# Mobile disinfection robot

**Who and why**
- A rental firm supplies clinics, schools and offices with robots that drive through rooms at night and spray disinfectant as a fine fog.
- Hirers are untrained. Units travel upright in vans, drained, and take shocks of up to 3 g.
- Volume: 1,000 a year.

**Fogging**
- 16 L of water-based disinfectant, such as dilute hydrogen peroxide.
- At least 2.5 L/h of fog, fine enough to leave surfaces dry.
- Fog leaves in all directions, at least 1.1 m above the floor, and covers a 4 m circle from standstill.
- Filling point no higher than 900 mm; liquid level readable without power.
- No leak may reach the electronics.

**Driving**
- Footprint within 600 x 550 mm, height within 1,450 mm.
- Turns on the spot in a 700 mm passage.
- No more than 65 kg empty.
- At least 0.7 m/s; 8 degree ramps and 15 mm door thresholds with a full tank.
- Holds on the ramp without power; stops before a stair edge.
- One person can wheel a stopped robot away.

**Power**
- 24 V battery, 145 W average draw, at least 2 h per charge in mixed work at half fog output.
- Uses the firm's existing docks: three sprung contacts at 141, 165 and 189 mm above the floor, up to 40 mm off centre.

**Safety and service**
- Emergency stop to ISO 13850.
- The fog generator can be taken out for cleaning with the tank still full.

**Price**
- About EUR 6,500 per robot, tooling included.

# The design

**Sixteen litres above a small footprint**

The empty robot is budgeted at 55 kg, but a rough sum of the drawn pieces comes to about 60 kg; the liquid adds 16 kg. I size the drive for 75 kg, and check it at the end for 81 kg. The worst cases are the 8 degree ramp, the threshold, and a push high on the body.

The first choice is where the liquid goes. A tank in the base would lower the centre of mass, but wheels, battery and boards already need that floor, and the fog generator would then need a feed pump. I put the tank at the top, 533 to 741 mm above the floor, with the fog cup under it, fed by gravity through two valves that are shut without current. The filling point lies under a lid at 768 mm. The price of this is stability, so the heavy steel goes low: the base plate is 9.53 mm thick and weighs about 12 kg (0.157 m² x 9.53 mm x 7,850 kg/m³).

**Grip on a robot with many wheels**

Car-like steering cannot turn in a 700 mm passage. Two driven wheels on the centre line can, and the nose then sweeps a circle of only 550 mm. Four swivel castors carry the rest. Rigidly mounted drive wheels would hang in the air at the foot of a ramp: with castor contacts 148 mm ahead and 164 mm behind, the floor drops 11 mm away from them. So each wheel slides on two 15 mm guides with 14 mm of droop and 4 mm of bump.

Each guide carries a spring of 2.2 mm wire, 22 mm across, with 14 coils. Its rate is 81,500 x 2.2⁴ / (8 x 19.8³ x 14) = 2.2 N/mm, so 29 mm of compression gives 64 N. Two springs and the wheel's own 41 N put 168 N on each tyre.

Climbing takes 75 x 9.81 x sin 8° = 102 N, plus about 15 N of rolling drag. On a 170 mm wheel that is 5.0 N m each, against 6 N m rated and 15 N m peak from a bought hub motor without a reducer. The floor must offer a friction of 117/336 = 0.35. Holding takes 4.4 N m a wheel, and the spring-applied brakes give 6. At 90 rpm the robot does 0.80 m/s.

If the tyres carry the whole robot, each takes 368 N, 45 mm outside the guides. Over bushes 50 mm apart that is 166 N per bush, or 0.7 MPa on 15 x 15 mm. The carrier is milled from 6061 because both bush bores and the axle seat must line up.

A 65 mm castor that meets a 15 mm edge needs 1.56 times its load as push, about 310 N for each pair. That is more than the tyres can give: at a friction of 0.8 they grip with 0.8 x 336 = 269 N. So a fixed 60 mm wheel stands 47 mm ahead of each pair's contacts, 9 mm off the floor. It meets the edge first and has only 6 mm to climb, which leaves the front castors about 10 mm and the rear ones 8 mm.

**Making fog and carrying it up**

Fine pressure nozzles throw far, but their drops wet what is near and their holes clog. I choose a bought four-disc ultrasonic atomizer, rated at 3 L/h. It takes 36 V x 3.2 A = 115 W, which is why 145 W on average means about half output. A 60 mm fan blows across the liquid. A splash guard stops the fountains, and the fog rises through a pipe in a tunnel in the tank. One central pipe needs no hoses, and it lets a head with four arms, rising 15 degrees, release the fog above 1.25 m. A rotating nozzle would need a drive and wires up there.

The atomizer needs cleaning, so the body has a rear opening of 216 x 92 mm between fog lid and tank shelf. The hood is 146 mm wide and about 65 mm high and passes through it. The atomizer follows, lifted by two handles through the lid's 160 x 100 mm opening. The mast has to be unscrewed first, but the tank stays in place and full.

**Keeping liquid from the electronics**

All boards lie below a steel platform at 303 mm. On it stands a 400 x 208 mm tray. Its outlet has a 4 mm weir, so that a leak stands at a probe before it drains through a pipe past the electrics to the floor. The two cable holes have 15 mm collars, and the plugs above the platform are sealed. A second float in the cup closes the upper valve without the controller, and an overflow leads to the tray.

**Seeing and stopping**

The lidar looks out at 285 mm through a slot right round the body. The four 19 mm posts, the 20 mm drain pipe and the two cable looms cross it, and they cast narrow shadows. Five cliff sensors look down through the same slot. The front corner spots fall 259 mm ahead of the trailing castors. The brakes give 2 x 6 / 0.085 = 141 N, which stops 75 kg from 0.8 m/s in 170 mm; 50 ms of delay adds 40 mm.

The stop button drops the relay that feeds wheels, brakes, fog and valves. A separate button lifts the brakes so that the robot can be pushed.

**What a thousand a year pays for**

The price decides the processes. The visible ABS shells, the polypropylene fog parts and the head are injection-moulded, since their shapes repay a tool. The skirt is split across the middle and drawn fore and aft, because its light groove would lock in a vertical tool. The frame gets no press tools: it is laser-cut plate and bent sheet between turned posts and columns, with one upright that fits all four corners. Around the liquid the sheet is stainless; below the platform, and in the cliff sensors' brackets on it, it is zinc-plated or painted. The tank is rotomoulded HDPE with a 4 mm wall, as one hollow piece with tunnel and gauge groove. Its filler neck, return elbow and threaded bosses are spin-welded. A clear tube with a red ball stands behind a window and shows the level.

Motors with brakes, castors, lidar, sonars, computer, driver, battery, pump and valves are bought.

**Wiring, assembly and service**

Two looms climb beside the rear posts. The motor leads bend freely inside the base plate's openings, so the suspension does not pull on them. The plugs above the platform cannot be swapped.

Assembly runs upward: wheels and posts on the base plate, battery and boards, lidar deck, platform, tray, fog unit, tank. Then come the leak test, the skirts, the body shell and the mast. For larger repairs one plug is parted through the hatch, and the shell lifts off.

**Check against the brief**

- **Size:** met, at 542 x 493 x 1,292 mm with button and sonars. Turning circle met, at 550 mm.
- **Mass:** about 60 kg by the rough sum, too near 65 kg to call met; all pieces and leads have to be added up, and the robot weighed.
- **Tank:** 16.3 L by estimate, a thin margin to confirm on the first moulding.
- **Fog:** 3 L/h by the atomizer's rating. Output, dryness and the 4 m circle are to be tested. Outlet height, 1.25 m against 1.1 m, and all-round release are met.
- **Filling height and level display:** met, at 768 mm and with no power.
- **Leaks:** missed as drawn. Tray, probe and collars are in place, but the tray is narrower than the tank, and drips beside it can run through the platform's five cliff-sensor notches onto the lidar deck. The notches need raised edges; then to be tested.
- **Speed, ramp and holding:** met by calculation, at 0.80 m/s, 5.0 of 6 N m and 4.4 of 6 N m, on floors with a friction of at least 0.35.
- **Threshold:** not shown yet. Castors and fixed wheels pass by the sum when driving forwards, on floors with a friction of at least 216/312 = 0.69. But a drive wheel meets its buffer after 4 mm, with 11 mm left to climb: if the tyres then carry the robot, each needs 368 N x 0.042 m = 15.4 N m, against 15 N m peak. The buffer's give must be worked out, or the bump travel enlarged, and the crossing tested. Without a fixed wheel, a pair with half of the castors' 736 - 336 = 400 N would need 1.56 x 200 = 312 N of push, against 269 N of grip. The fixed wheels lift the frame and so ease the springs by 24 N in front and 29 N behind. The front pair then needs 1.02 x 212 = 216 N, against 0.8 x 312 = 250 N of grip, and the rear pair 0.87 x 215 = 187 N, against 0.8 x 307 = 246 N. The rear fixed wheel itself needs 0.75 x 235 = 176 N. In reverse the castors swing round and meet the full 15 mm before the fixed wheels do, so the robot must turn and cross nose first.
- **Stairs:** 210 mm to stop against 259 mm available, on a level floor with a friction of at least 141/336 = 0.42; to be tested.
- **Wheeling away:** met while the battery has charge. With a flat pack, a cable charger must feed the brakes, which misses the brief: the release button needs a small reserve battery of its own. Five minutes of pushing take 0.8 A x 5/60 h = 0.07 Ah; its cells, its charging and its link to the power board have to be worked out.
- **Power and running time:** 360 Wh / 145 W = 2.5 h, met with a new pack if the average draw holds. At 80% of its capacity 2.0 h leaves nothing over, so the draw must be measured. At full output I expect about 1.7 h, so a full tank takes several dockings.
- **Dock:** heights and width are met; the strips are at the three heights and reach 59 mm to each side. The present safety edge stands 9 mm ahead of them, so the firm must tell how far its contacts spring out. A deeper edge stands further out below them, and whether they still touch must be tried on a dock.
- **Emergency stop and 3 g transport:** to be tested; the stop circuit's performance level has to be worked out first.
- **Cleaning with a full tank:** met; the atomizer, 85 mm wide and 73 mm high with its handles, passes the rear opening.
- **Price:** not costed; parts, tools and labour have to be added up. The die-free frame, the shared upright, the rotomoulded tank and the bought drives serve it.

Two weak spots remain. With the tank so high, I estimate that a sideways push of about 35 N (empty) to 65 N (full) at the top of the body, 768 mm up, starts a lean, and about 130 N overturns the empty robot. At the head, three fifths of that is enough. Wheels and castors must stand wider, within 550 mm, with the cliff sensors' spots moved out to match, and ballast must go low in the base, within 65 kg, which leaves about 5 kg; how much, and what push the robot then stands, has to be worked out and tested. At 65 + 16 = 81 kg the ramp takes 5.4 of 6 N m and a friction of 0.38, stopping takes 224 of the 259 mm, and a threshold takes 1.02 x 241 = 246 of 250 N of grip and up to 16.6 N m a drive wheel, which must be tested at that weight. And the bumper has less than 10 mm of travel against a 170 mm braking distance, so it reports a touch but cannot prevent a knock at full speed. Lidar and sonars must slow the robot near anything in its way, until it can stop within the travel of a deeper, softer edge; speed and depth have to be worked out and tested.

**Too easily tipped, and held fast by a flat battery**

The wider, ballasted base, the slowing with its deeper edge, the notches' raised edges and the reserve battery are not yet in the model that follows. All four hold up release: the first two because people could be hurt, the last two because the brief is missed.

design.py (build123d, millimetres) builds the pieces and their assembly, and ends with product, the parts list, where each made piece names the folder of its shop programs. Its other words: bodies: what moves as one, the first standing still; joins: how the copies of a body hold; joints: a tree, each at 0 in the pose drawn; stops: copies that meet at the end of a range; rolls: how it runs on the floor; springs: their two ends; order: each copy with the way it comes from, and how far; show: about six seconds of the product at work; along: threaded on before the wire is fixed; carries: the load of its use; yearly: how many are made in a year; spec: the ratings, loads, sizes and flows of such a product; drives: what moves each axis; tools: tool points with their payload; harnesses: wires and cables with their ends, holds and runs, cut to length. Part 1 of 4:

FILE: design.py
"""Fogging disinfection robot: 16 L tank, four-way head, differential drive. +x is the front."""

import functools
import math

from build123d import *


CUT = Mode.SUBTRACT


def polar(radius, angle, x=0, y=0):
    return x + radius * math.cos(math.radians(angle)), y + radius * math.sin(math.radians(angle))


def four(dx, dy, x=0, y=0):
    """The corners of a rectangular pattern about (x, y)."""
    return [(x + i * dx, y + j * dy) for i, j in ((1, 1), (1, -1), (-1, 1), (-1, -1))]


def lean(height, angle=1):
    """How far a wall with that draft or slope moves over its height."""
    return height * math.tan(math.radians(angle))


# ---------------------------------------------------------------- sizes

PLATE, PLATFORM_T, SHEET, THIN_SHEET, STRIP = 9.53, 4.76, 2.28, 1.9, 0.91
CLEAR, CLINCH_HOLE = {3: 3.4, 4: 4.5, 5: 5.5, 6: 6.6}, {4: 5.4, 5: 6.4}
COUNTERSINK_D = 11.2  # takes the head of ISO 10642 M5

# Plan of the base: an oval of four arcs.
END_R, END_X, SIDE_Y = 235, 30, 40
SIDE_R = END_R + math.hypot(END_X, SIDE_Y)
END_ANGLE = math.degrees(math.atan2(SIDE_Y, END_X))
NOSE, FLANK = END_X + END_R, SIDE_R - SIDE_Y

# Skirt
SKIRT_WALL, FRONT_HEM, REAR_HEM = 3, 72, 59
SEAM = 0.3  # half the joint between the skirt halves
SHOULDER_Z, SKIRT_TOP, SHOULDER, SHOULDER_R = 256, 270, 24, 6
LOWER_RING_Z, RING_H, GROOVE = 111, 12, 3
SKIRT_SCREW_X, SKIRT_SCREW_Y, SKIRT_SCREW_Z, RECESS_D = 118, 208, (145, 229), 11
HEM_SCREW_ANGLES = (-45, -19, 19, 45)
SONAR_D, SONAR_Z, SONAR_INSET = 44, 225, 28
CONTACT_Z, CONTACT_W, CONTACT_H, CONTACT_STUD_Y, STUD_HOLE, STUD_RECESS = (141, 165, 189), 120, 18, 22, 5.6, 7.2
BUTTON_Z, BUTTON_HOLE = 165, 19  # power button at the rear
CHARGE_ANGLE, CHARGE_HOLE = -14, 16  # socket for a cable charger beside it
BUMPER_Z, BUMPER_H, BUMPER_W, BUMPER_LEAD, BUMPER_GRIP = 65, 12, 16, 10, 6
TAIL_HOLE = 6  # for the light strips' leads

# Body shell
BODY_WALL, BAND_Z, STEP_Z, STEP = 3.5, 301, 344, 5
BLEND_Z, WAIST_Z, EASE, TOP_Z = STEP_Z + RING_H, 448, 12, 768
WAIST, TOP, CORNER_R, CROWN_R = 172, 165, 22, 20
WINDOW_Z, WINDOW_H, WINDOW_W, PANE_T = 655, 124, 15, 2
PANEL_Z, PANEL_W, PANEL_H, PANEL_SINK = 506, 128, 88, 1.2
KNOB_D, KNOB_H, KNOB_GAP = 44, 14, 1
BODY_SCREW_X, BODY_SCREW_Y, BODY_SCREW_Z, BODY_SEAT = 133, 177, 405, 3
HATCH_Z, HATCH_W, HATCH_H, HATCH_T, HATCH_PAD = 486, 250, 112, THIN_SHEET, 0.8  # service hatch at the rear
OPENING_W, OPENING_H = 216, 92  # all the room between fog lid and tank shelf: hood and atomizer pass
HATCH_SCREWS = four(HATCH_W / 2 - 7, HATCH_H / 2 - 20)
STOP_Z, STOP_HOLE, RELEASE_Z = 685, 22.3, 620  # stop button (IEC 60947-5-1 panel hole) and brake release in the rear wall
FILTER_W, FILTER_H, FILTER_T = 176, 64, 5  # behind the hatch's slots
LIP_L, LIP_H, LIP_REACH, LIP_FALL, LIP_T = FILTER_W + 4, 9, 13, 4, 1.2  # drip lip under the mat
SPRUE_AT, SPRUE_HOLE = (0, -58), 10  # under the cover

# Tank cover and mast
COVER_X, COVER_Y, COVER_R, COVER_T, COVER_LINE_PITCH = 256, 268, 18, 3, 18
COLLAR_D, COLLAR_H, COLLAR_RIM = 118, 34, 7
LID_SEAM, LID_GAP, LID_SPIGOT, FINGER_D = 3.5 * COVER_LINE_PITCH, 0.8, 8, 22  # the filler lid is the cover's corner behind the mast
MAGNETS, MAGNET_D, MAGNET_T = [(12, 114), (-108, -6)], 10, 1.5  # under the filler lid
MAST_THREAD, MAST_PITCH, MAST_NUT_D, MAST_NUT_H = 70, 2, 90, 14
PIPE_D, PIPE_WALL, PIPE_Z, PIPE_TOP = 70, 4, 770, 1219
CEMENT_GAP = 0.1
NECK_D, NECK_Z, NECK_RIM, FOG_BORE = 98, 1213, 8.5, 50
HEAD_Z, HEAD_TURN, HEAD_WALL = 1229, 30, 2
ARM_W, ARM_H, ARM_OFFSET, ARM_ROOT, ARM_TIP, ARM_RISE = 38, 30, 23, 44, 168, 15
CORD, CORD_GROOVE_W, CORD_GROOVE, CORD_FROM_END = 3, 4.15, 2.15, 8  # O-rings
FINGER_GROOVE = (16, 6, 1.5)  # inside the riser's top, to pull it out by: distance from the end, width, depth

# Chassis
BASE_Z = 84
BASE_TOP, BASE_MID = BASE_Z + PLATE, BASE_Z + PLATE / 2
DECK_Z, PLATFORM_Z = 266.5, 303
DECK_TOP, PLATFORM_TOP = DECK_Z + SHEET, PLATFORM_Z + PLATFORM_T
POSTS, POST_D = four(100, 128), 19.05
SPIGOT_D, SPIGOT_PLAY, SPIGOT_L, SHORT_SPIGOT_L, STUD_D, STUD_L, RELIEF_D, RELIEF_W = 10, 0.06, 8, 3, 8, 21, 6.2, 2.65
TOMMY_D, TOMMY_DROP = 5, 14
UPRIGHT_Y, UPRIGHT_W, UPRIGHT_FOOT = 153, 34, 25
UPRIGHT_HOLES = [(SKIRT_SCREW_X + 16, UPRIGHT_Y + dy) for dy in (-9, 9)]
UPRIGHT_SCREWS = [p for x, y in UPRIGHT_HOLES for p in four(x, y)]
BUMPER_SCREWS = [(26, -221), *(polar(END_R - 18, angle, END_X) for angle in (-52, -12, 12, 52)), (26, 221)]
BUMPER_PLATE_Z = BUMPER_Z - PLATFORM_T / 2
SPACER_D, SPACER_L = 12.7, BASE_Z - BUMPER_PLATE_Z - PLATFORM_T
BUSHING_D, BUMPER_BUSHING, SHELF_BUSHING, TRUNKS = 22, (236, 0), (-53.5, 14), [(-124, 114), (-124, -114)]

# Running gear
WHEEL_D, WHEEL_W, TRACK, AXLE_D, AXLE_FLATS, AXLE_END = 170, 45, 370, 16, 14, 64
AXLE_Z = WHEEL_D / 2
GUIDE_X, GUIDE_Y, GUIDE_D, GUIDE_PLAY, GUIDE_L = 50, 140, 15, 0.06, 144
DROOP, BUMP, DROOP_RING_T, BUFFER_H = 14, 4, 4, 40
BRIDGE_Z = BASE_TOP + GUIDE_L
CARRIER_Z, CARRIER_H, CARRIER_L, CARRIER_T, CARRIER_LEG, CARRIER_R = BASE_TOP + DROOP_RING_T + DROOP, 66, 128, 25, 50, 5
CARRIER_HUMP, AXLE_SLOT, CLAMP_GAP, CAP_SCREW_X, CAP_THREAD = 32, 17, 0.4, 16.5, 15
CARRIER_OPENING_Y, CARRIER_OPENING_L = 115, 140  # in the base plate; the motor's lead rises and falls inside it
BUSH_D, BUSH_L, BUSH_SUNK = 17, 15, 1
SPRING_D, SPRING_WIRE, SPRING_COILS, SPRING_FREE = 22, 2.2, 14, 89
SPRING_L = BRIDGE_Z - CARRIER_Z - CARRIER_H
CASTERS = [(170, 115), (170, -115), (-142, 146), (-142, -146)]  # as far out as they can swivel under the hem
CASTER_D, CASTER_TRAIL, CASTER_HOLES, CASTER_PLATE_T = 65, 22, 23, 2.5
CASTER_SCREWS = [p for x, y in CASTERS for p in four(CASTER_HOLES, CASTER_HOLES, x, y)]
LEADS, LEAD_D, LEAD_GAP = (195, -117), 60, 9  # each 47 ahead of where its pair of casters touches the floor
LEAD_AXLE_Z, LEAD_SCREWS = LEAD_GAP + LEAD_D / 2, [p for x in LEADS for p in four(19, CASTER_HOLES, x)]

# Electrics
EAR_T = 2
BATTERY_X, BATTERY, BATTERY_PLAY, PAD_T, PAD_SQUEEZED = 115, (130, 170, 75), 1, 6, 4.2
BATTERY_COVER_TOP = BASE_TOP + BATTERY[2] + PAD_SQUEEZED + THIN_SHEET
BATTERY_SCREWS, COMPUTER_SCREWS = four(40, 102, BATTERY_X), four(40, 67, BATTERY_X)
DRIVER_X = -135
DRIVER_SCREWS = four(25, 70, DRIVER_X)
SPEAKER_AT = (-222, 0)
SPEAKER_SCREWS = four(21, 21, *SPEAKER_AT)
SHELF_X, SHELF_LIFT, TONGUE_END, TONGUE_W = -122, 55, 44, 120
SHELF_Z, SHELF_SCREWS = BASE_TOP + SHELF_LIFT, [*four(64, 102, SHELF_X), (TONGUE_END - 9, 0)]
BOARD_T, STANDOFF_L, BOARD_EDGE = 1.6, 10, 5
BOARDS = {  # size, and the middle of the underside
    "Power board": ((140, 90), (SHELF_X, -49, SHELF_Z + STANDOFF_L)),
    "Control board": ((110, 80), (SHELF_X, 50, SHELF_Z + STANDOFF_L)),
    "Fog board": ((76, 120), (-2, 0, SHELF_Z + STANDOFF_L)),
}
BOARD_SCREWS = {name: four(w / 2 - BOARD_EDGE, h / 2 - BOARD_EDGE, x, y) for name, ((w, h), (x, y, z)) in BOARDS.items()}
STANDOFFS = [at for places in BOARD_SCREWS.values() for at in places]
MOTOR_TIE_X, MOTOR_TIE_Y = -46, 58  # beside the carrier's opening, where it holds the motor's lead above the plate's edge
CONVERTER_X = -2
CONVERTER_SCREWS = [(CONVERTER_X, y) for y in (-32, 32)]
LIDAR_X, LIDAR_Z, LIDAR_D = 140, 252, 76
LIDAR_SCREWS, CRADLE_SCREWS = four(20, 20, LIDAR_X), four(22, 60, LIDAR_X)
SONAR_PLACES = [Rot(0, 0, turn) * Pos(reach - SONAR_INSET, 0, SONAR_Z) for turn, reach in ((0, NOSE), (90, FLANK), (180, NOSE), (270, FLANK))]
SONAR_HOLES = [(-18, -13), (-18, 13)]
SONAR_SCREWS = [tuple((place * Pos(*p)).position)[:2] for place in SONAR_PLACES for p in SONAR_HOLES]

# Five cliff sensors stand on the platform and look out and down through the lidar slot. They see a drop of 100 when it is 255 ahead of the
# leading casters, either way, or 30 outside the tyres; the brakes stop the full robot from 0.8 m/s in 210, delay included
CLIFF_X, CLIFF_Y, CLIFF_NOSE_X, CLIFF_RISE, CLIFF_TURN, CLIFF_TILT = 174, 130, 224, 21, 25, 38
CLIFF_T, CLIFF_PITCH, CLIFF_FOOT_HOLES = 11, 25.4, [(-8, 15), (8, 15)]
CLIFF_SIGHTS = [(Pos(CLIFF_NOSE_X, 0), 1), *((Rot(0, 0, turn) * Pos(CLIFF_X, side * CLIFF_Y) * Rot(0, 0, side * CLIFF_TURN), side) for turn in (0, 180) for side in (1, -1))]
CLIFF_PLACES = [sight * Rot(0, 0, 90 - 90 * side) * Pos(0, CLIFF_T / 2, PLATFORM_TOP) for sight, side in CLIFF_SIGHTS]
CLIFF_SCREWS = [tuple((place * Pos(*p)).position)[:2] for place in CLIFF_PLACES for p in CLIFF_FOOT_HOLES]

# Fog unit
FOG_SHELF_TOP, FOG_SHELF_X, FOG_SHELF_Y, FOG_LEG_X, FOG_TABLE_Y = 430, 149, 108, 78, 82
FOG_SHELF_SCREWS, STAY_SCREWS = four(60, 123), four(70, 161)
APRON_W, APRON_H, PUMP_Y, PUMP_Z, PUMP_HOLES = 80, 96, 56, 365, [(-23, 35), (23, 35)]  # the pump hangs on the shelf's apron, over the tray
PUMP_TAILS = {"in": (31, 12, 12), "out": (31, -12, 12)}
TRAY_X, TRAY_Y, TRAY_H, TRAY_WALL, TRAY_RIM = 400, 208, 22, 2, 6
WEIR_H, PROBE_AT = 4, (105, -74)  # a leak stands at the probe before it leaves by the outlet
DRAIN_AT, DRAIN_D, DRAIN_WALL, DRAIN_Z, DRAIN_TOP, OUTLET_D = (20, 72), 20, 1.5, 60, PLATFORM_TOP - 2, 24
CUP_X, CUP_Y, CUP_R, CUP_H, CUP_WALL, FLANGE_X, FLANGE_Y = 250, 116, 14, 116, 2.5, 286, 152
HOOD_X, HOOD_L, HOOD_W, HOOD_R, HOOD_H, HOOD_FLANGE, HOOD_EAR = -23, 160, 100, 14, 36, 8, 32
LID_SCREWS, HOOD_SCREWS = [*four(135, 30), *four(78, 68)], [(HOOD_X, 68), (HOOD_X, -68)]
CUP_SCREWS = LID_SCREWS + HOOD_SCREWS
GASKET_T, GASKET_SQUEEZED, GASKET_STOP_D = 3, 2, 8
LID_Z = FOG_SHELF_TOP + CUP_WALL + GASKET_SQUEEZED
HOOD_Z, SOCKET_L, LID_BOSS_H, DUCT_H = LID_Z + CUP_WALL + GASKET_SQUEEZED, 22, 8, 12
GUARD_D, GUARD_Z, GUARD_SCREWS = 70, 18, [(0, 40), (0, -40)]
OVERFLOW_DROP, HOSE_D, WIDE_HOSE_D, HOSE_BORES = 17, 8, 12, {8: 4.5, 12: 7.5}
TRAP_Y, TRAP_RISE, TRAP_TAIL = 25, 50, 20  # the overflow's hose rises behind the apron at this angle, and ends this far beyond its tie
BULKHEAD_D, BULKHEAD_HOLE, BULKHEAD_STEM, BULKHEAD_FLANGE, BULKHEAD_SEAL_T, BULKHEAD_SEAL_SQUEEZED = 16, 16.5, 9, 24, 2, 1.6
BUNG_AT, BUNG_D, LEAD_WIRE_D = (-82, 0), 22, 5.2  # in the hood's roof; the atomizer's plug passes its hole
FLOAT_AT, HIGH_FLOAT_AT, VALVE_AT, LANCE_AT, FAN_AT = (81, 42), (81, -42), (111, -45), (111, 44), (97, 0)
LID_PORTS = {FLOAT_AT: (8, 1.25), HIGH_FLOAT_AT: (8, 1.25), VALVE_AT: (12, 1.5), LANCE_AT: (12, 1.5)}
FAN_W, FAN_H, FAN_HOLES, DUCT_D, BAFFLE_H = 60, 25, 25, 56, 12  # a 60 mm fan has its holes on a 50 mm square
FAN_SCREWS = four(FAN_HOLES, FAN_HOLES, *FAN_AT)
FOOT_D, FOOT_H, FOOT_GRIP, FOOT_STUD = 12, 10, 0.2, 8  # the atomizer's rubber feet push into sockets in the cup's floor
ATOMIZER_X, ATOMIZER_Z = -17, FOG_SHELF_TOP - CUP_H + CUP_WALL + FOOT_H
ATOMIZER_FLANGE_T, ATOMIZER_SLOTS = 0.8, four(125.6 / 2, 58 / 2)  # the four-disc atomizer's flange pattern
ATOMIZER_FEET = [(ATOMIZER_X + x, y) for x, y in ATOMIZER_SLOTS]
HANDLE_W, HANDLE_H, HANDLE_BACK, HANDLE_TOE, HANDLE_T, HANDLE_EYE = 70, 62, 7.5, 6, 1.21, (28, 48)
RISER_D, RISER_Z, RISER_TOP = 63, HOOD_Z + HOOD_H + CUP_WALL, TOP_Z - 0.5
RISER_PLAY = 0.3

# Tank
TANK_SHELF_Z, TANK_PAD_T = 527, 4
TANK_Z = TANK_SHELF_Z + SHEET + TANK_PAD_T
TANK_W, TANK_H, TANK_WALL, TANK_R, TANK_EDGE_R, TUNNEL_D = 314, 208, 4, 40, 9, 68
CHANNEL_W, CHANNEL_DEPTH = 64, 46
FILLER_AT, FILLER_D, FILLER_BORE, FILLER_FLANGE_D, FILLER_H, FILLER_THREAD, FILLER_PITCH = (-77, 83), 60, 66, 84, 3, 12, 4
FILLER_Z = TANK_Z + TANK_H + FILLER_H
WELL_D, WELL_THROAT, WELL_SEAL_T, WELL_SEAL_SQUEEZED = 86, 69, 6, 4
GAUGE_X, GAUGE_D, GAUGE_WALL, GAUGE_SEAT, GAUGE_PORTS, GAUGE_HOLE, GAUGE_GROOVE_W, GAUGE_GROOVE = 153, 10, 1, 6, (34, 189), 14, 36, 21
STRAINER_RIM_D, STRAINER_SEAT_D, LEDGE_D = 54.5, 55.5, 50  # the rim passes the 55.7 core of the neck's thread
RETURN_AT, GUARD_VALVE_AT, TAP_AT = (92, 68), (36, -84), (-114, 90)
TANK_PORTS = [(RETURN_AT, 0, HOSE_D), (GUARD_VALVE_AT, 0, HOSE_D), (TAP_AT, 180, WIDE_HOSE_D)]  # place, the way its fitting points, hole
TANK_BOSS_H, TAP_D = 12, 20.96  # the drain cock's thread is G1/2
VALVE_SEAL, TAP_SEAL, PORT_SEAL_T, PORT_SEAL_SQUEEZED = (18, 12.2), (26, 21.2), 2, 1.6  # guard valve and cock have parallel threads, and seal at their shoulders
RIB_X, STRAP_Y, STRAP_W, STRAP_SCREW_Z = 82, 136, 20, TANK_SHELF_Z + 18  # the straps' screws end beside the tank's round corners
COLUMN_AF, COLUMN_L, COLUMN_THREADS = 19.05, TANK_SHELF_Z - PLATFORM_TOP, ((8, 20), (6, 14))


# ---------------------------------------------------------------- features

def rod(d, z0, z1, at=((0, 0),), mode=Mode.ADD):
    """Upright cylinders from z0 to z1."""
    with Locations(*[(x, y, (z0 + z1) / 2) for x, y in at]):
        Cylinder(d / 2, abs(z1 - z0), mode=mode)


def bore(d, z0, z1, at=((0, 0),)):
    rod(d, z0, z1, at, CUT)


def pin(d, start, way, length, mode=Mode.ADD):
    """A cylinder in any direction."""
    add(Solid.make_cylinder(d / 2, length, Plane(start, z_dir=way)), mode=mode)


def block(x0, x1, y0, y1, z0, z1, mode=Mode.ADD):
    with Locations(((x0 + x1) / 2, (y0 + y1) / 2, (z0 + z1) / 2)):
        Box(abs(x1 - x0), abs(y1 - y0), abs(z1 - z0), mode=mode)


def slab(w, h, r, z0, z1, draft=0, at=(0, 0), mode=Mode.ADD):
    """A rounded rectangle drawn at z0 and extruded to z1; with draft it narrows on the way."""
    extrude(rounded(w, h, r, Pos(*at, z0)), z1 - z0, taper=draft, mode=mode)


def hexagon(across_flats, z0, z1, mode=Mode.ADD):
    with BuildSketch(Plane.XY.offset(z0)) as section:
        RegularPolygon(across_flats / 2, 6, major_radius=False)
    extrude(section.sketch, z1 - z0, mode=mode)


def rounded(w, h, r, place):
    with BuildSketch(place) as section:
        RectangleRounded(w, h, r)
    return section.sketch


def profile(points, plane=Plane.XY):
    """A closed outline through (u, v) or (u, v, corner radius)."""
    with BuildSketch(plane) as section:
        area = sum(p[0] * q[1] - q[0] * p[1] for p, q in zip(points, [*points[1:], points[0]]))
        Polygon(*[p[:2] for p in (points if area > 0 else points[::-1])], align=None)
        for u, v, radius in (p for p in points if len(p) == 3):
            fillet(section.vertices().sort_by_distance((u, v, 0))[0], radius)
    return section.sketch


def turned(points, at=(0, 0), mode=Mode.ADD):
    """An outline of (radius, z) revolved about an upright axis."""
    revolve(profile(points, Plane((*at, 0), (1, 0, 0), (0, -1, 0))), Axis((*at, 0), (0, 0, 1)), mode=mode)


def folded(points, t, plane, radius=None):
    """The section of a sheet with square bends: points follow one face, and the metal lies to their left."""
    radius = radius or t
    path = [Vector(p) for p in points]
    lefts = [(b - a).normalized().rotate(Axis.Z, 90) for a, b in zip(path, path[1:])]
    face, back = [points[0]], [tuple(path[0] + lefts[0] * t)[:2]]
    for corner, before, after in zip(path[1:], lefts, lefts[1:]):
        turns_left = before.cross(after).Z > 0
        face.append((corner.X, corner.Y, radius + t * turns_left))
        back.append((*tuple(corner + (before + after) * t)[:2], radius + t * (not turns_left)))
    return profile([*face, points[-1], tuple(path[-1] + lefts[-1] * t)[:2], *back[::-1]], plane)


def arc(radius, a, b, x, y):
    return Edge.make_three_point_arc(*[polar(radius, angle, x, y) for angle in (a, (a + b) / 2, b)])


def half_oval(inset=0):
    """The front half of the base's outline, from the right flank to the left."""
    side, end = SIDE_R - inset, END_R - inset
    return Wire([arc(side, -90, -END_ANGLE, 0, SIDE_Y), arc(end, -END_ANGLE, END_ANGLE, END_X, 0), arc(side, END_ANGLE, 90, 0, -SIDE_Y)])


def oval(inset=0, z=0, x=0):
    side, end, a = SIDE_R - inset, END_R - inset, END_ANGLE
    edges = [arc(end, -a, a, END_X, 0), arc(side, a, 180 - a, 0, -SIDE_Y), arc(end, 180 - a, 180 + a, -END_X, 0), arc(side, a - 180, -a, 0, SIDE_Y)]
    return Pos(x, 0, z) * Face(Wire(edges))


def round_the_front(points):
    """Sweeps a section of (inset, z) along the front half of the oval."""
    sweep(profile([(p[0] - FLANK, *p[1:]) for p in points], Plane.YZ), half_oval())


def on_nose(angle, z, inset=0):
    """A plane on the skirt's front arc, looking outward."""
    return Plane((*polar(END_R - inset, angle, END_X), z), (*polar(1, angle + 90), 0), (*polar(1, angle), 0))


# ---------------------------------------------------------------- skirt

SKIRT_SCREWS = [(side * SKIRT_SCREW_Y, z) for side in (-1, 1) for z in SKIRT_SCREW_Z]
STUD_ANGLE = math.degrees(math.asin(CONTACT_STUD_Y / END_R))
CONTACT_STUDS = [on_nose(side * STUD_ANGLE, z) for z in CONTACT_Z for side in (-1, 1)]
CHARGE_SEAT = on_nose(CHARGE_ANGLE, BUTTON_Z)


def skirt_line(depth, hem):
    """(inset, z) up the skirt at that depth under its face: hem, light groove, wall, shoulder."""
    low, high = LOWER_RING_Z - RING_H / 2 - 0.6 * depth, LOWER_RING_Z + RING_H / 2 + 0.6 * depth
    return [(depth, hem), (depth, low), (depth + GROOVE, low + 1.5), (depth + GROOVE, high - 1.5), (depth, high),
            (depth, SHOULDER_Z - 0.55 * depth, SHOULDER_R - depth), (SHOULDER - 2 + depth * 2 / SKIRT_WALL, SKIRT_TOP - 0.75 * depth)]


def skirt_half(hem):
    with BuildPart() as skirt:
        round_the_front([*skirt_line(0, hem), (SHOULDER, SKIRT_TOP), *skirt_line(SKIRT_WALL, hem)[::-1]])
        within = Solid.extrude(oval(SKIRT_WALL / 2), (0, 0, SKIRT_TOP))
        for y, z in SKIRT_SCREWS:
            seat = Plane((SKIRT_SCREW_X, y, z), (0, 0, 1), (1, 0, 0))
            add(Solid.make_cone(RECESS_D / 2 + 2, RECESS_D / 2 + 2 + lean(40), 40, seat) & within)
            add(Solid.make_cone(RECESS_D / 2, RECESS_D / 2 + lean(40), 40, seat.offset(SKIRT_WALL)), mode=CUT)
            pin(CLEAR[4], seat.origin, seat.z_dir, SKIRT_WALL, CUT)
        pin(SONAR_D + 1, (NOSE - 10, 0, SONAR_Z), (1, 0, 0), 20, CUT)
        pin(SONAR_D + 1, (0, -NOSE, SONAR_Z), (0, 1, 0), 2 * NOSE, CUT)
        pin(TAIL_HOLE, (NOSE - 10, 0, LOWER_RING_Z), (1, 0, 0), 20, CUT)
        block(-1, SEAM, -NOSE, NOSE, 0, BAND_Z, CUT)
    return skirt.part


def make_front_skirt(drilled=True):
    with BuildPart() as skirt:
        add(skirt_half(FRONT_HEM))
        for stud in CONTACT_STUDS:
            step = (stud.origin.X - 1.2, stud.offset(-7.5).origin.Y, stud.origin.Z)
            pin(STUD_RECESS, step, AHEAD, 6, CUT)
            pin(STUD_HOLE, step, ASTERN, 6, CUT)
        for place in (on_nose(angle, BASE_MID, -1) for angle in HEM_SCREW_ANGLES if drilled):
            pin(CLEAR[4], place.origin, -place.z_dir, 6, CUT)
    return skirt.part


def make_rear_skirt():
    with BuildPart() as skirt:
        add(skirt_half(REAR_HEM))
        pin(BUTTON_HOLE, (NOSE - 10, 0, BUTTON_Z), (1, 0, 0), 20, CUT)
        pin(CHARGE_HOLE, CHARGE_SEAT.offset(-10).origin, CHARGE_SEAT.z_dir, 20, CUT)
    return skirt.part


def make_charging_contact():
    """A strip rolled to the skirt's nose; two studs are welded to its back."""
    angle = math.degrees(CONTACT_W / END_R)
    with BuildPart() as contact:
        with BuildSketch(Plane.XZ.rotated((0, 0, -angle / 2))), Locations((END_R + STRIP / 2, 0)):
            Rectangle(STRIP, CONTACT_H)
        revolve(axis=Axis.Z, revolution_arc=angle)
    return contact.part


# ---------------------------------------------------------------- body shell

def body_half_width(z):
    return WAIST + (TOP - WAIST) * (z - WAIST_Z) / (TOP_Z - WAIST_Z)


def body_face(side, z):
    """A plane on the front (1) or rear (-1) face of the square body, looking outward."""
    return Plane((side * body_half_width(z), 0, z), (0, side, 0), (side * (TOP_Z - WAIST_Z), 0, WAIST - TOP))


WINDOW_SEAT, PANEL_SEAT = body_face(1, WINDOW_Z).offset(-PANE_T), body_face(1, PANEL_Z).offset(-PANEL_SINK)
HATCH_SEAT, STOP_SEAT, RELEASE_SEAT = body_face(-1, HATCH_Z).offset(HATCH_PAD), body_face(-1, STOP_Z), body_face(-1, RELEASE_Z)
COVER_Z, ROOF_Z, WELL_Z = TOP_Z - COVER_T, TOP_Z - COVER_T - BODY_WALL, FILLER_Z + WELL_SEAL_SQUEEZED
BODY_SCREWS = [Plane((x, y, BODY_SCREW_Z), (0, 0, 1), (0, y, 0)) for x, y in four(BODY_SCREW_X, BODY_SCREW_Y)]


def body_quarter(z, inset):
    """Five points from the front to the left side: on the oval at the light ring, on the square above the waist."""
    drop = WAIST_Z - z
    share = (drop if drop > EASE else max(drop + EASE, 0) ** 2 / (4 * EASE)) / (WAIST_Z - BLEND_Z)
    half = body_half_width(z)
    corner = [polar(CORNER_R - inset, angle, half - CORNER_R, half - CORNER_R) for angle in (0, 45, 90)]
    square = [(half - inset, 0), *corner, (0, half - inset)]
    ring = [*(polar(END_R - STEP - inset, angle, END_X) for angle in (0, END_ANGLE - 8, END_ANGLE - 4, END_ANGLE)), (0, FLANK - STEP - inset)]
    return [Vector(*s, z) * (1 - share) + Vector(*r, z) * share for s, r in zip(square, ring)]


def body_section(z, depth):
    """The body's outline of eight arcs, that deep under its sloping face."""
    slants = [(a - b).length / 0.01 for a, b in zip(body_quarter(z, 0), body_quarter(z + 0.01, 0))]
    quarter = [body_quarter(z, depth * slant)[k] for k, slant in enumerate(slants)] if z < WAIST_Z + EASE else body_quarter(z, depth)
    return eight_arcs(quarter)


def eight_arcs(quarter):
    half = quarter + [Vector(-p.X, p.Y, p.Z) for p in quarter[-2::-1]]
    ring = half + [Vector(p.X, -p.Y, p.Z) for p in half[-2:0:-1]]
    spans = [(ring[k - 1], ring[k], ring[k + 1]) for k in range(0, 16, 2)]
    return Face(Wire([Edge.make_line(a, b) if ((a + b) / 2 - m).length < 1e-6 else Edge.make_three_point_arc(a, m, b) for a, m, b in spans]))


def band_section(z, inset):
    return eight_arcs([Vector(p.X, p.Y, z) for p in body_quarter(BLEND_Z, inset - STEP)])


@functools.cache
def body_solid(depth):
    """Square body, blend, ring seat and band as one solid, that deep under the skin. The hatch's flat seat runs on down into the blend."""
    with BuildPart() as body:
        loft([body_section(z, depth) for z in (WAIST_Z + EASE, TOP_Z - depth)])
        fillet(body.edges().group_by(Axis.Z)[-1], CROWN_R - depth)
        loft([body_section(BLEND_Z + (WAIST_Z + EASE - BLEND_Z) * k / 8, depth) for k in range(9)])
        loft([band_section(STEP_Z - depth, STEP + depth - 0.3), body_section(BLEND_Z, depth)])
        loft([band_section(BAND_Z - depth, depth), band_section(STEP_Z - depth, depth + lean(STEP_Z - BAND_Z))])
        gap = 0.4 + depth
        slab(COVER_X + 2 * gap, COVER_Y + 2 * gap, COVER_R + gap, TOP_Z - COVER_T - depth, TOP_Z + 1, -3, mode=CUT)
        half, sill, r = HATCH_W / 2 + 1 + depth, -HATCH_H / 2 - 1 - depth, 10 + depth
        niche = [(-half + lean(sill, 2), 0), (-half, sill, r), (half, sill, r), (half - lean(sill, 2), 0)]
        extrude(profile(niche, HATCH_SEAT.offset(-depth)), 40, taper=-8, mode=CUT)
        if not depth:
            extrude(rounded(HATCH_W + 10, HATCH_H + 10, 15, HATCH_SEAT), -3)
    return body.part


@functools.cache
def body_room():
    """The hollow of the body shell, less the screw pads, the ribs for the hatch's inserts, the filler well and the rim round the mast nut."""
    with BuildPart() as room:
        add(body_solid(BODY_WALL))
        for screw in BODY_SCREWS:
            drafted = Plane(screw.location * Pos(6.5, 0) * Rot(0, 0.6, 0))
            extrude(profile([(-13.5, -7, 4), (18.5, -7.6), (18.5, 7.6), (-13.5, 7, 4)], drafted), 25, mode=CUT)
        for u in (HATCH_SCREWS[0][0], HATCH_SCREWS[-1][0]):
            foot = HATCH_SCREWS[-1][1] - 6
            rib = [(u - 5, foot), (u + 5, foot), (u + 7.5, TOP_Z - HATCH_Z), (u - 7.5, TOP_Z - HATCH_Z)]
            extrude(profile(rib, HATCH_SEAT), -5.5, mode=CUT)
        well, rim = WELL_D / 2 + 3, MAST_NUT_D / 2 + 0.2
        turned([(0, WELL_Z), (well - 0.6, WELL_Z, 3), (well, ROOF_Z + 1), (0, ROOF_Z + 1)], FILLER_AT, CUT)
        turned([(rim + 0.2, ROOF_Z - 3), (rim + 2, ROOF_Z - 3), (rim + 2.2, ROOF_Z + 1), (rim, ROOF_Z + 1)], mode=CUT)
    return room.part


@functools.cache
def body_openings():
    """Everything that is cut into the body shell from outside."""
    with BuildPart() as cuts:
        with BuildSketch(WINDOW_SEAT):
            SlotOverall(WINDOW_H + 0.4, WINDOW_W + 0.4, rotation=90)
        extrude(amount=5)
        with BuildSketch(WINDOW_SEAT):
            SlotOverall(WINDOW_H - 6, WINDOW_W - 6, rotation=90)
        extrude(amount=-5)
        extrude(rounded(PANEL_W + 0.4, PANEL_H + 0.4, 3.2, PANEL_SEAT), 5)
        pin(44, PANEL_SEAT.origin, -PANEL_SEAT.z_dir, 6, Mode.ADD)
        extrude(rounded(OPENING_W, OPENING_H, 8, HATCH_SEAT), 8, both=True)
        for d, seat in ((STOP_HOLE, STOP_SEAT), (BUTTON_HOLE, RELEASE_SEAT)):
            pin(d, seat.offset(1).origin, -seat.z_dir, 6)
        for u, v in HATCH_SCREWS:
            pin(4, HATCH_SEAT.from_local_coords((u, v, 1)), -HATCH_SEAT.z_dir, 8)
        for screw in BODY_SCREWS:
            add(Solid.make_cone(RECESS_D / 2, RECESS_D / 2 + lean(25), 25, screw.offset(BODY_SEAT)))
            pin(CLEAR[4], screw.offset(-1).origin, screw.z_dir, 6)
        mast, well, throat = MAST_THREAD / 2 + 0.8, WELL_D / 2, WELL_THROAT / 2
        turned([(0, ROOF_Z - 1), (mast, ROOF_Z - 1), (mast + 0.3, TOP_Z), (0, TOP_Z)])
        # The well's floor falls to the filler, so that what is spilt runs into the tank
        turned([(0, WELL_Z - 1), (throat, WELL_Z - 1), (throat + 0.2, WELL_Z + 2.5), (well - 0.4, WELL_Z + 3.8, 2), (well, TOP_Z), (0, TOP_Z)], FILLER_AT)
        rod(MAGNET_D + 0.2, COVER_Z - MAGNET_T, TOP_Z, MAGNETS)
    return cuts.part


def make_body_shell():
    with BuildPart() as shell:
        add(body_solid(0))
        add(body_room(), mode=CUT)
        add(body_openings(), mode=CUT)
        pin(TAIL_HOLE, (-NOSE, 0, STEP_Z + RING_H / 2), (1, 0, 0), 15, CUT)
        bore(SPRUE_HOLE, ROOF_Z - 1, TOP_Z, [SPRUE_AT])
    return shell.part


def make_level_window():
    with BuildPart() as window:
        with BuildSketch():
            SlotOverall(WINDOW_H, WINDOW_W, rotation=90)
        extrude(amount=PANE_T)
    return window.part


def make_knob_panel():
    with BuildPart() as panel:
        slab(PANEL_W, PANEL_H, 3, 0, PANE_T)
        bore(7.3, 0, PANE_T)
        bore(3, 0, PANE_T, [(-8, 0)])  # takes the potentiometer's locating lug
    return panel.part


KNOB_WALL, KNOB_BORE_Z = 2, 5


def make_knob():
    """A cup whose hub takes the potentiometer's 6 mm shaft with its flat at 4.5; two crush ribs grip it."""
    r, roof = KNOB_D / 2, KNOB_H - KNOB_WALL
    with BuildPart() as knob:
        turned([(0, KNOB_H), (r - 1, KNOB_H, 3), (r, 0), (r - KNOB_WALL, 0), (r - KNOB_WALL - 0.9, roof, 1),
                (4.8, roof), (4.6, KNOB_BORE_Z), (0, KNOB_BORE_Z)])
        with BuildSketch(Plane.XY.offset(KNOB_BORE_Z)):
            Circle(3.12)
            with Locations((0, 3.06)):
                Rectangle(8, 3, mode=CUT)
        extrude(amount=roof - KNOB_BORE_Z, taper=0.5, mode=CUT)
        for angle in (225, 315):
            turned([(0, KNOB_BORE_Z), (0.2, KNOB_BORE_Z), (0.5, KNOB_BORE_Z + 1), (0.56, roof), (0, roof)], polar(3.42, angle))
    return knob.part


def make_service_hatch():
    """Shuts off fog hood, drain cock and the shell's plug; the fan draws its air through the slots."""
    with BuildPart() as hatch:
        with BuildSketch():
            RectangleRounded(HATCH_W, HATCH_H, 10)
            with GridLocations(56, 9, 3, 6):
                SlotOverall(48, 4, mode=CUT)
        extrude(amount=HATCH_T)
        bore(CLEAR[3], 0, HATCH_T, HATCH_SCREWS)
    return hatch.part


LIP_SECTION = [(0, 0), (LIP_H, 0), (LIP_H, LIP_T), (LIP_T + 0.4, LIP_T), (LIP_FALL + LIP_T, LIP_REACH), (LIP_FALL, LIP_REACH)]


def make_drip_lip():
    """Leads what the filter mat catches past the sill, to fall into the drip tray."""
    with BuildPart() as lip:
        extrude(profile(LIP_SECTION, Plane.YZ), LIP_L / 2, both=True)
    return lip.part


def make_filter_mat():
    """Open-cell foam that takes the room's fog out of the air that the fan draws in."""
    with BuildPart() as mat:
        slab(FILTER_W, FILTER_H, 5, 0, FILTER_T)
    return mat.part


# ---------------------------------------------------------------- cover and mast

COLLAR_WALL, COLLAR_SLEEVE, SLEEVE_ROOT, SLEEVE_THREAD = 2.5, 26, 1.5, 21


def lined_plate(side):
    """The dark plate beyond (1) or short of (-1) the seam, which takes the place of one of its lines."""
    x, y, seam = COVER_X / 2, COVER_Y / 2, (LID_SEAM + side * LID_GAP / 2) * math.sqrt(2)
    corners = [(-x, y)] if side > 0 else [(x, y), (x, -y), (-x, -y)]
    offsets = [(k + 0.5) * COVER_LINE_PITCH for k in range(-10, 10)]
    with BuildPart() as plate:
        extrude(profile([(-x, seam - x, 1.5), (y - seam, y, 1.5), *((*corner, COVER_R) for corner in corners)]), COVER_T, taper=2)
        with BuildSketch(Plane.XY.offset(COVER_T)):
            with Locations(*[Rot(0, 0, 45) * Pos(0, offset) for offset in offsets if offset != LID_SEAM]):
                Rectangle(2 * COVER_X, 2.5)
            RectangleRounded(COVER_X - 8, COVER_Y - 8, COVER_R - 4, mode=Mode.INTERSECT)
            Circle(COLLAR_D / 2 + 1, mode=CUT)
        extrude(amount=-0.5, mode=CUT)
    return plate.part


def make_tank_cover():
    with BuildPart() as cover:
        add(lined_plate(-1))
        bore(MAST_THREAD + 2, 0, COVER_T)
    return cover.part


def make_filler_lid():
    """A spigot centres it in the well, two magnets hold it down, and a finger lifts it by the hole."""
    r = WELL_D / 2 - 0.4
    with BuildPart() as lid:
        add(lined_plate(1))
        turned([(r - 2, 0), (r, 0), (r - 0.5, -LID_SPIGOT), (r - 1.85, -LID_SPIGOT)], FILLER_AT)
        bore(FINGER_D, 0, COVER_T, [polar(24, 135, *FILLER_AT)])
        bore(MAGNET_D + 0.2, 0, MAGNET_T, MAGNETS)
    return lid.part


def make_collar(threaded=True):
    """Flared foot of the pipe: a socket for the pipe above; below, a sleeve over the riser that screws into the mast nut."""
    r, w, floor = COLLAR_D / 2, COLLAR_WALL, PIPE_Z - TOP_Z
    socket, sleeve, thread = PIPE_D / 2 + CEMENT_GAP, RISER_D / 2 + RISER_PLAY, MAST_THREAD / 2
    with BuildPart() as collar:
        turned([(r, 0), (r - 0.2, COLLAR_RIM, 4), (socket + 2, COLLAR_H), (socket + 0.9, COLLAR_H), (socket + 0.3, COLLAR_H - 1.5),
                (socket, floor), (sleeve - PIPE_WALL, floor), (sleeve - PIPE_WALL, 0), (sleeve, 0),
                (sleeve + 0.22, 1.5 - COLLAR_SLEEVE), (sleeve + 0.9, -COLLAR_SLEEVE), (thread + 0.2, -COLLAR_SLEEVE), (thread + 0.5, 0),
                (socket + w - 0.3, 0), (socket + w + 0.1, COLLAR_H - 7), (socket + w + 1.8, COLLAR_H - 7), (r - w - 0.2, COLLAR_RIM - 0.8), (r - w, 0)])
        if threaded:
            turned([(thread - 1, -COLLAR_SLEEVE), (thread, 1 - COLLAR_SLEEVE), (thread, -SLEEVE_ROOT), (thread + 1, 1 - SLEEVE_ROOT),
                    (thread + 1, -COLLAR_SLEEVE)], mode=CUT)
    return collar.part


def make_mast_nut():
    """Cemented under the shell's roof, which the collar clamps against it."""
    return ring(MAST_NUT_D, MAST_THREAD, MAST_NUT_H)


def pvc_tube(d, length, grooves=()):
    """Tube with lead-in chamfers; a groove is (z, width, depth)."""
    with BuildPart() as tube:
        rod(d, 0, length)
        chamfer(tube.edges().filter_by(GeomType.CIRCLE), 1)
        bore(d - 2 * PIPE_WALL, 0, length)
        for z, width, depth in grooves:
            low, high = z - width / 2, z + width / 2
            turned([(d / 2 - depth, low), (d, low), (d, high), (d / 2 - depth, high)], mode=CUT)
    return tube.part


def make_mist_pipe():
    return pvc_tube(PIPE_D, PIPE_TOP - PIPE_Z)


RISER_L = RISER_TOP - RISER_Z
RISER_GROOVES = [(z, CORD_GROOVE_W, CORD_GROOVE) for z in (CORD_FROM_END, RISER_L - CORD_FROM_END)]


def make_riser():
    start, width, depth = FINGER_GROOVE
    with BuildPart() as riser:
        add(pvc_tube(RISER_D, RISER_L, RISER_GROOVES))
        bore(RISER_D - 2 * (PIPE_WALL - depth), RISER_L - start - width, RISER_L - start)
    return riser.part


NECK_SPIGOT = 20


def make_head_neck():
    """Flange under the head, with a spigot that is cemented into the pipe."""
    r, w, top, seat = NECK_D / 2, 2.5, HEAD_Z - NECK_Z, PIPE_TOP - NECK_Z
    spigot, drum = PIPE_D / 2 - PIPE_WALL - CEMENT_GAP, ARM_OFFSET + ARM_W / 2 - 1
    with BuildPart() as neck:
        turned([(r, 0), (r - 0.2, NECK_RIM, 2), (drum + 0.2, NECK_RIM), (drum, top), (drum - w, top), (drum - w - 0.2, NECK_RIM),
                (spigot - w + 0.1, NECK_RIM), (spigot - w - 0.2, -NECK_SPIGOT), (spigot - 0.9, -NECK_SPIGOT), (spigot - 0.25, 1 - NECK_SPIGOT),
                (spigot, seat), (r - w - 0.2, seat), (r - w, 0)])
    return neck.part


def head_roof(height, reach=300):
    """All that lies above the head's seam raised to that height: flat over the hub, rising along each arm."""
    squares = [Plane.XY.offset(height + lean(half - ARM_ROOT, ARM_RISE)) * Wire.make_rect(2 * half, 2 * half) for half in (ARM_ROOT, reach)]
    return Solid.make_loft(squares, ruled=True)


def head_arms(depth, tip):
    """Four drafted bars in a pinwheel, that deep under the head's skin, each cut square at tip."""
    high = ARM_H + 10
    near, far = ARM_OFFSET - ARM_W / 2 + depth, ARM_OFFSET + ARM_W / 2 - depth
    section = [(near + lean(ARM_H), depth), (far - lean(ARM_H), depth), (far + lean(10), high), (near - lean(10), high)]
    with BuildPart() as arm:
        stations = [(x, lean(max(x - ARM_ROOT, 0), ARM_RISE)) for x in (-10, ARM_ROOT, tip + 10)]
        loft([profile([(y, z + rise) for y, z in section], Plane.YZ.offset(x)) for x, rise in stations], ruled=True)
        mouth = Plane((tip, 0, lean(tip - ARM_ROOT, ARM_RISE)), z_dir=(1, 0, lean(1, ARM_RISE)))
        split(bisect_by=mouth, keep=Keep.BOTTOM)
    with BuildPart() as arms:
        with PolarLocations(0, 4):
            add(arm.part)
        turned([(0, depth), (far - 3, depth), (far - 3 + lean(high), high), (0, high)])
    return arms.part


def make_head_trough():
    with BuildPart() as trough:
        add(head_arms(0, ARM_TIP))
        add(head_roof(ARM_H), mode=CUT)
        add(head_arms(HEAD_WALL, ARM_TIP + 5), mode=CUT)
        bore(FOG_BORE, 0, HEAD_WALL)
    return trough.part


def make_head_lid():
    """Roofs the four arms; a shallow pad in each locates it for bonding."""
    with BuildPart() as pads:
        add(head_arms(HEAD_WALL + 0.2, ARM_TIP - 20))
        add(head_roof(ARM_H - 0.8), mode=Mode.INTERSECT)
        block(-110, 110, -110, 110, 0, 200, CUT)
    with BuildPart() as lid:
        add(head_arms(0, ARM_TIP))
        add(head_roof(ARM_H), mode=Mode.INTERSECT)
        add(pads.part)
        add(head_roof(ARM_H + HEAD_WALL), mode=CUT)
    return lid.part


# ---------------------------------------------------------------- chassis

GUIDES = four(GUIDE_X, GUIDE_Y)
BASE_THREADS = {6: CASTER_SCREWS + LEAD_SCREWS, 5: BUMPER_SCREWS + BATTERY_SCREWS + SHELF_SCREWS, 4: DRIVER_SCREWS, 3: SPEAKER_SCREWS}
HEM_THREAD = 12


def make_base_plate():
    with BuildPart() as plate:
        with BuildSketch():
            with Locations(*[Pos(*polar(END_R - 10, angle, END_X)) * Rot(0, 0, angle) for angle in HEM_SCREW_ANGLES]):
                Rectangle(20, 24)
            add(oval(SKIRT_WALL), mode=Mode.INTERSECT)
            add(oval(8))
            with Locations((0, TRACK / 2), (0, -TRACK / 2)):
                RectangleRounded(WHEEL_D + 12, WHEEL_W + 10, 6, mode=CUT)
            with Locations((0, CARRIER_OPENING_Y), (0, -CARRIER_OPENING_Y)):
                RectangleRounded(CARRIER_LEG + 14, CARRIER_OPENING_L, 12, mode=CUT)
            with Locations(SPEAKER_AT):
                Circle(20, mode=CUT)
        extrude(amount=PLATE)
        bore(SPIGOT_D, 0, PLATE, POSTS + GUIDES)
        bore(BUSHING_D, 0, PLATE, [BUMPER_BUSHING])
        bore(CLEAR[5], 0, PLATE, UPRIGHT_SCREWS)
        for at in UPRIGHT_SCREWS:
            turned([(0, 0), (COUNTERSINK_D / 2, 0), (0, COUNTERSINK_D / 2)], at, CUT)
        for d, places in BASE_THREADS.items():
            bore(d, 0, PLATE, places)
        for place in (on_nose(angle, PLATE / 2, SKIRT_WALL) for angle in HEM_SCREW_ANGLES):
            pin(4, place.origin, -place.z_dir, HEM_THREAD, CUT)
            pin(3.3, place.origin, -place.z_dir, HEM_THREAD + 2.5, CUT)
    return plate.part


def stud_end(d, spigot):
    """(radius, distance from the shoulder) of a shaft end: locating spigot, relief, M8 thread."""
    fit, thread, relief = (SPIGOT_D - SPIGOT_PLAY) / 2, STUD_D / 2, RELIEF_D / 2
    return [(d / 2, -0.3), (d / 2 - 0.3, 0), (fit, 0), (fit, spigot - 0.5), (fit - 0.5, spigot), (relief, spigot),
            (relief, spigot + RELIEF_W), (thread, spigot + RELIEF_W), (thread, STUD_L - 1), (thread - 1, STUD_L), (0, STUD_L)]


def studded_shaft(d, length, top_spigot):
    """A tommy bar in the cross hole holds it while its nuts are tightened."""
    with BuildPart() as shaft:
        turned([*((r, -z) for r, z in stud_end(d, SPIGOT_L)[::-1]), *((r, length + z) for r, z in stud_end(d, top_spigot))])
        pin(TOMMY_D, (0, -d / 2, length - TOMMY_DROP), (0, 1, 0), d, CUT)
    return shaft.part


def make_post():
    return studded_shaft(POST_D, PLATFORM_Z - BASE_TOP, SHORT_SPIGOT_L)


def make_guide():
    return studded_shaft(GUIDE_D - GUIDE_PLAY, GUIDE_L, SPIGOT_L)


CARRIER_FOOT = CLAMP_GAP - AXLE_FLATS / 2


def carrier_outline():
    """(x, z, corner radius) about the axle: slot, leg, bush bar and the hump that meets the buffer."""
    low, r = CARRIER_Z - AXLE_Z, CARRIER_R
    high, hump = low + CARRIER_H, BRIDGE_Z - BUFFER_H - BUMP - AXLE_Z
    right = [(AXLE_SLOT / 2, AXLE_FLATS / 2, r), (AXLE_SLOT / 2, CARRIER_FOOT, 1), (CARRIER_LEG / 2, CARRIER_FOOT, 1), (CARRIER_LEG / 2, low, r + 1),
             (CARRIER_L / 2, low, 2), (CARRIER_L / 2, high, 2), (CARRIER_HUMP / 2, high, r + 1), (CARRIER_HUMP / 2, hump, 2)]
    return right + [(-x, z, radius) for x, z, radius in right[::-1]]

def make_wheel_carrier():
    with BuildPart() as carrier:
        extrude(profile(carrier_outline(), Plane.XZ), CARRIER_T / 2, both=True)
        bore(BUSH_D, 0, GUIDE_L, [(-GUIDE_X, 0), (GUIDE_X, 0)])
        screws = [(-CAP_SCREW_X, 0), (CAP_SCREW_X, 0)]
        bore(6, CARRIER_FOOT, CARRIER_FOOT + CAP_THREAD, screws)
        bore(5, CARRIER_FOOT, CARRIER_FOOT + CAP_THREAD + 3, screws)
    return carrier.part


def make_axle_cap():
    with BuildPart() as cap:
        slab(CARRIER_LEG + 8, CARRIER_T, 3, 0, PLATE)
        bore(CLEAR[6], 0, PLATE, [(-CAP_SCREW_X, 0), (CAP_SCREW_X, 0)])
    return cap.part


def make_spring_bridge():
    with BuildPart() as bridge:
        slab(CARRIER_L + 2, 28, 6, 0, PLATE)
        bore(SPIGOT_D, 0, PLATE, [(-GUIDE_X, 0), (GUIDE_X, 0)])
        bore(6, 0, PLATE)
    return bridge.part


def ring(outer, inner, height):
    with BuildPart() as part:
        rod(outer, 0, height)
        bore(inner, 0, height)
    return part.part


def make_wheel_spring():
    return ring(SPRING_D, SPRING_D - 2 * SPRING_WIRE, SPRING_L)


def make_droop_ring():
    return ring(26, GUIDE_D + 0.5, DROOP_RING_T)


def make_bumper_spacer():
    return ring(SPACER_D, CLEAR[5], SPACER_L)


def make_bumper_plate():
    """A crescent under the base plate, screwed to it right out to both tips; the rubber safety edge is pushed onto its rim."""
    with BuildPart() as plate:
        with BuildSketch():
            add(oval(BUMPER_W - BUMPER_GRIP, x=BUMPER_LEAD))
            add(oval(30), mode=CUT)
            RectangleRounded(WHEEL_D + 12, TRACK + WHEEL_W + 10, 10, mode=CUT)
            with Locations(*CASTERS[:2]):
                Circle(CASTER_TRAIL + 15, mode=CUT)
            with Locations((BUMPER_LEAD + 2 - NOSE, 0)):
                Rectangle(2 * NOSE, 2 * NOSE, mode=CUT)
        extrude(amount=PLATFORM_T)
        bore(CLEAR[5], 0, PLATFORM_T, BUMPER_SCREWS)
    return plate.part


UPRIGHT_MID, UPRIGHT_H = (BASE_TOP + DECK_Z) / 2, DECK_Z - BASE_TOP
EAR_HOLES = [side * (z - UPRIGHT_MID) for z in SKIRT_SCREW_Z for side in (-1, 1)]


def make_upright():
    """Carries deck and skirt. It is alike at both ends, so that one piece serves all four corners."""
    h, ear = UPRIGHT_H / 2, SKIRT_SCREW_Y - UPRIGHT_Y
    with BuildPart() as upright:
        extrude(folded([(UPRIGHT_FOOT, h), (-SHEET, h), (-SHEET, -h), (UPRIGHT_FOOT, -h)], SHEET, Plane.XZ), UPRIGHT_W / 2, both=True)
        extrude(profile([(0, -58), (ear + 7, -58, 4), (ear + 7, 58, 4), (0, 58)], Plane.YZ), -SHEET)
        bore(CLINCH_HOLE[5], -h, h, [(x - SKIRT_SCREW_X, y - UPRIGHT_Y) for x, y in UPRIGHT_HOLES])
        for z in EAR_HOLES:
            pin(CLINCH_HOLE[4], (0, ear, z), (-1, 0, 0), SHEET, CUT)
    return upright.part


def hat(half_width, height, foot, t):
    """A top-hat section across y that stands on z = 0."""
    w = half_width
    return folded([(w + foot, t), (w, t), (w, height), (-w, height), (-w, t), (-w - foot, t)], t, Plane.YZ)


def about(centre_x, places):
    return [(x - centre_x, y) for x, y in places]


def make_battery_cover():
    """Holds the battery down on all sides, and is the computer's shelf."""
    t, top = THIN_SHEET, BATTERY_COVER_TOP - BASE_TOP
    end = BATTERY[0] / 2 + BATTERY_PLAY + t
    with BuildPart() as cover:
        extrude(hat(BATTERY[1] / 2 + BATTERY_PLAY + t, top, 23, t), BATTERY[0] / 2 - 10, both=True)
        extrude(folded([(end, top - 22), (end, top), (-end, top), (-end, top - 22)], t, Plane.XZ), 20, both=True)
        bore(CLEAR[5], 0, t, about(BATTERY_X, BATTERY_SCREWS))
        bore(CLINCH_HOLE[4], top - t, top, about(BATTERY_X, COMPUTER_SCREWS))
    return cover.part


def make_board_shelf():
    """Its tongue carries the fog board above and the converter below."""
    x, y, tip, tongue = 75, 112, TONGUE_END - SHELF_X, TONGUE_W / 2
    half = [(tip, tongue, 6), (x, tongue, 6), (x, y, 8), (-x, y, 8)]
    with BuildPart() as shelf:
        extrude(profile(half + [(u, -v, r) for u, v, r in half[::-1]]), THIN_SHEET)
        bore(CLEAR[5], 0, THIN_SHEET, about(SHELF_X, SHELF_SCREWS))
        bore(4.2, 0, THIN_SHEET, about(SHELF_X, STANDOFFS))
        bore(BUSHING_D, 0, THIN_SHEET, about(SHELF_X, [SHELF_BUSHING]))
        bore(CLINCH_HOLE[4], 0, THIN_SHEET, about(SHELF_X, CONVERTER_SCREWS))
    return shelf.part


def make_lidar_deck():
    with BuildPart() as deck:
        extrude(oval(SHOULDER + 0.6), SHEET)
        bore(POST_D + 1, 0, SHEET, POSTS)
        bore(LIDAR_D + 4, 0, SHEET, [(LIDAR_X, 0)])
        bore(BUSHING_D, 0, SHEET, TRUNKS)
        bore(DRAIN_D + 1, 0, SHEET, [DRAIN_AT])
        bore(CLEAR[4], 0, SHEET, SONAR_SCREWS)
        bore(CLEAR[5], 0, SHEET, UPRIGHT_SCREWS)
        bore(CLINCH_HOLE[4], 0, SHEET, CRADLE_SCREWS)
    return deck.part


def make_lidar_cradle():
    """Hangs upside down under the deck."""
    depth = DECK_Z - LIDAR_Z + THIN_SHEET
    with BuildPart() as cradle:
        extrude(hat(LIDAR_D / 2 + 8, depth, 22, THIN_SHEET), 30, both=True)
        bore(CLEAR[4], 0, THIN_SHEET, about(LIDAR_X, CRADLE_SCREWS))
        bore(CLEAR[3], depth - THIN_SHEET, depth, about(LIDAR_X, LIDAR_SCREWS))
    return cradle.part


def make_sonar_bracket():
    top = DECK_Z - SONAR_Z
    with BuildPart() as bracket:
        extrude(folded([(0, -22), (0, top), (-26, top)], SHEET, Plane.XZ), 21, both=True)
        pin(24.4, (0, 0, 0), (-1, 0, 0), SHEET, CUT)
        bore(CLINCH_HOLE[4], top - SHEET, top, SONAR_HOLES)
    return bracket.part


CLIFF_HOLES = four(*polar(CLIFF_PITCH / 2, CLIFF_TILT), 0, CLIFF_RISE)


def make_cliff_bracket():
    """Stands on the platform. Its two pairs of holes aim a sensor out and down, on either side."""
    with BuildPart() as bracket:
        extrude(folded([(0, CLIFF_RISE + 13), (0, 0), (22, 0)], SHEET, Plane.YZ), 15, both=True)
        bore(CLEAR[4], 0, SHEET, CLIFF_FOOT_HOLES)
        for x, z in CLIFF_HOLES:
            pin(3, (x, 0, z), (0, 1, 0), SHEET, CUT)
    return bracket.part


PLATFORM_THREADS = {5: FOG_SHELF_SCREWS + STAY_SCREWS, 4: CLIFF_SCREWS}


def make_platform():
    with BuildPart() as platform:
        with BuildSketch():
            add(oval(BODY_WALL + 1.5))
            with Locations(*[sight * Pos(30, 0) for sight, side in CLIFF_SIGHTS]):
                RectangleRounded(60, CLIFF_T, 3, mode=CUT)
        extrude(amount=PLATFORM_T)
        bore(SPIGOT_D + 0.3, 0, PLATFORM_T, POSTS)
        bore(BUSHING_D, 0, PLATFORM_T, TRUNKS)
        bore(OUTLET_D + 1, 0, PLATFORM_T, [DRAIN_AT])
        for d, places in PLATFORM_THREADS.items():
            bore(d, 0, PLATFORM_T, places)
    return platform.part


# ---------------------------------------------------------------- upper frame

def make_column():
    """Screws onto a post's stud, clamping the platform, and carries the tank shelf."""
    (low_d, low_depth), (high_d, high_depth) = COLUMN_THREADS
    with BuildPart() as column:
        hexagon(COLUMN_AF, 0, COLUMN_L)
        bore(low_d, 0, low_depth)
        bore(6.8, 0, low_depth + 4)
        bore(high_d, COLUMN_L - high_depth, COLUMN_L)
        bore(5, COLUMN_L - high_depth - 4, COLUMN_L)
    return column.part


def make_shell_stay():
    """Two arms that take the body shell's screws on one side."""
    high = BODY_SCREW_Z - PLATFORM_TOP
    with BuildPart() as stay:
        extrude(folded([(-26, 0), (0, 0), (0, high + 6.5)], SHEET, Plane.YZ), BODY_SCREW_X + 7, both=True)
        gap = [(-BODY_SCREW_X + 10, high + 10), (-BODY_SCREW_X + 45, 26, 10), (BODY_SCREW_X - 45, 26, 10), (BODY_SCREW_X - 10, high + 10)]
        extrude(profile(gap, Plane.XZ), 5, both=True, mode=CUT)
        for x in (-BODY_SCREW_X, BODY_SCREW_X):
            pin(CLINCH_HOLE[4], (x, 0, high), (0, -1, 0), SHEET, CUT)
        bore(CLEAR[5], 0, SHEET, [(x, y - BODY_SCREW_Y) for x, y in STAY_SCREWS if y > 0])
    return stay.part
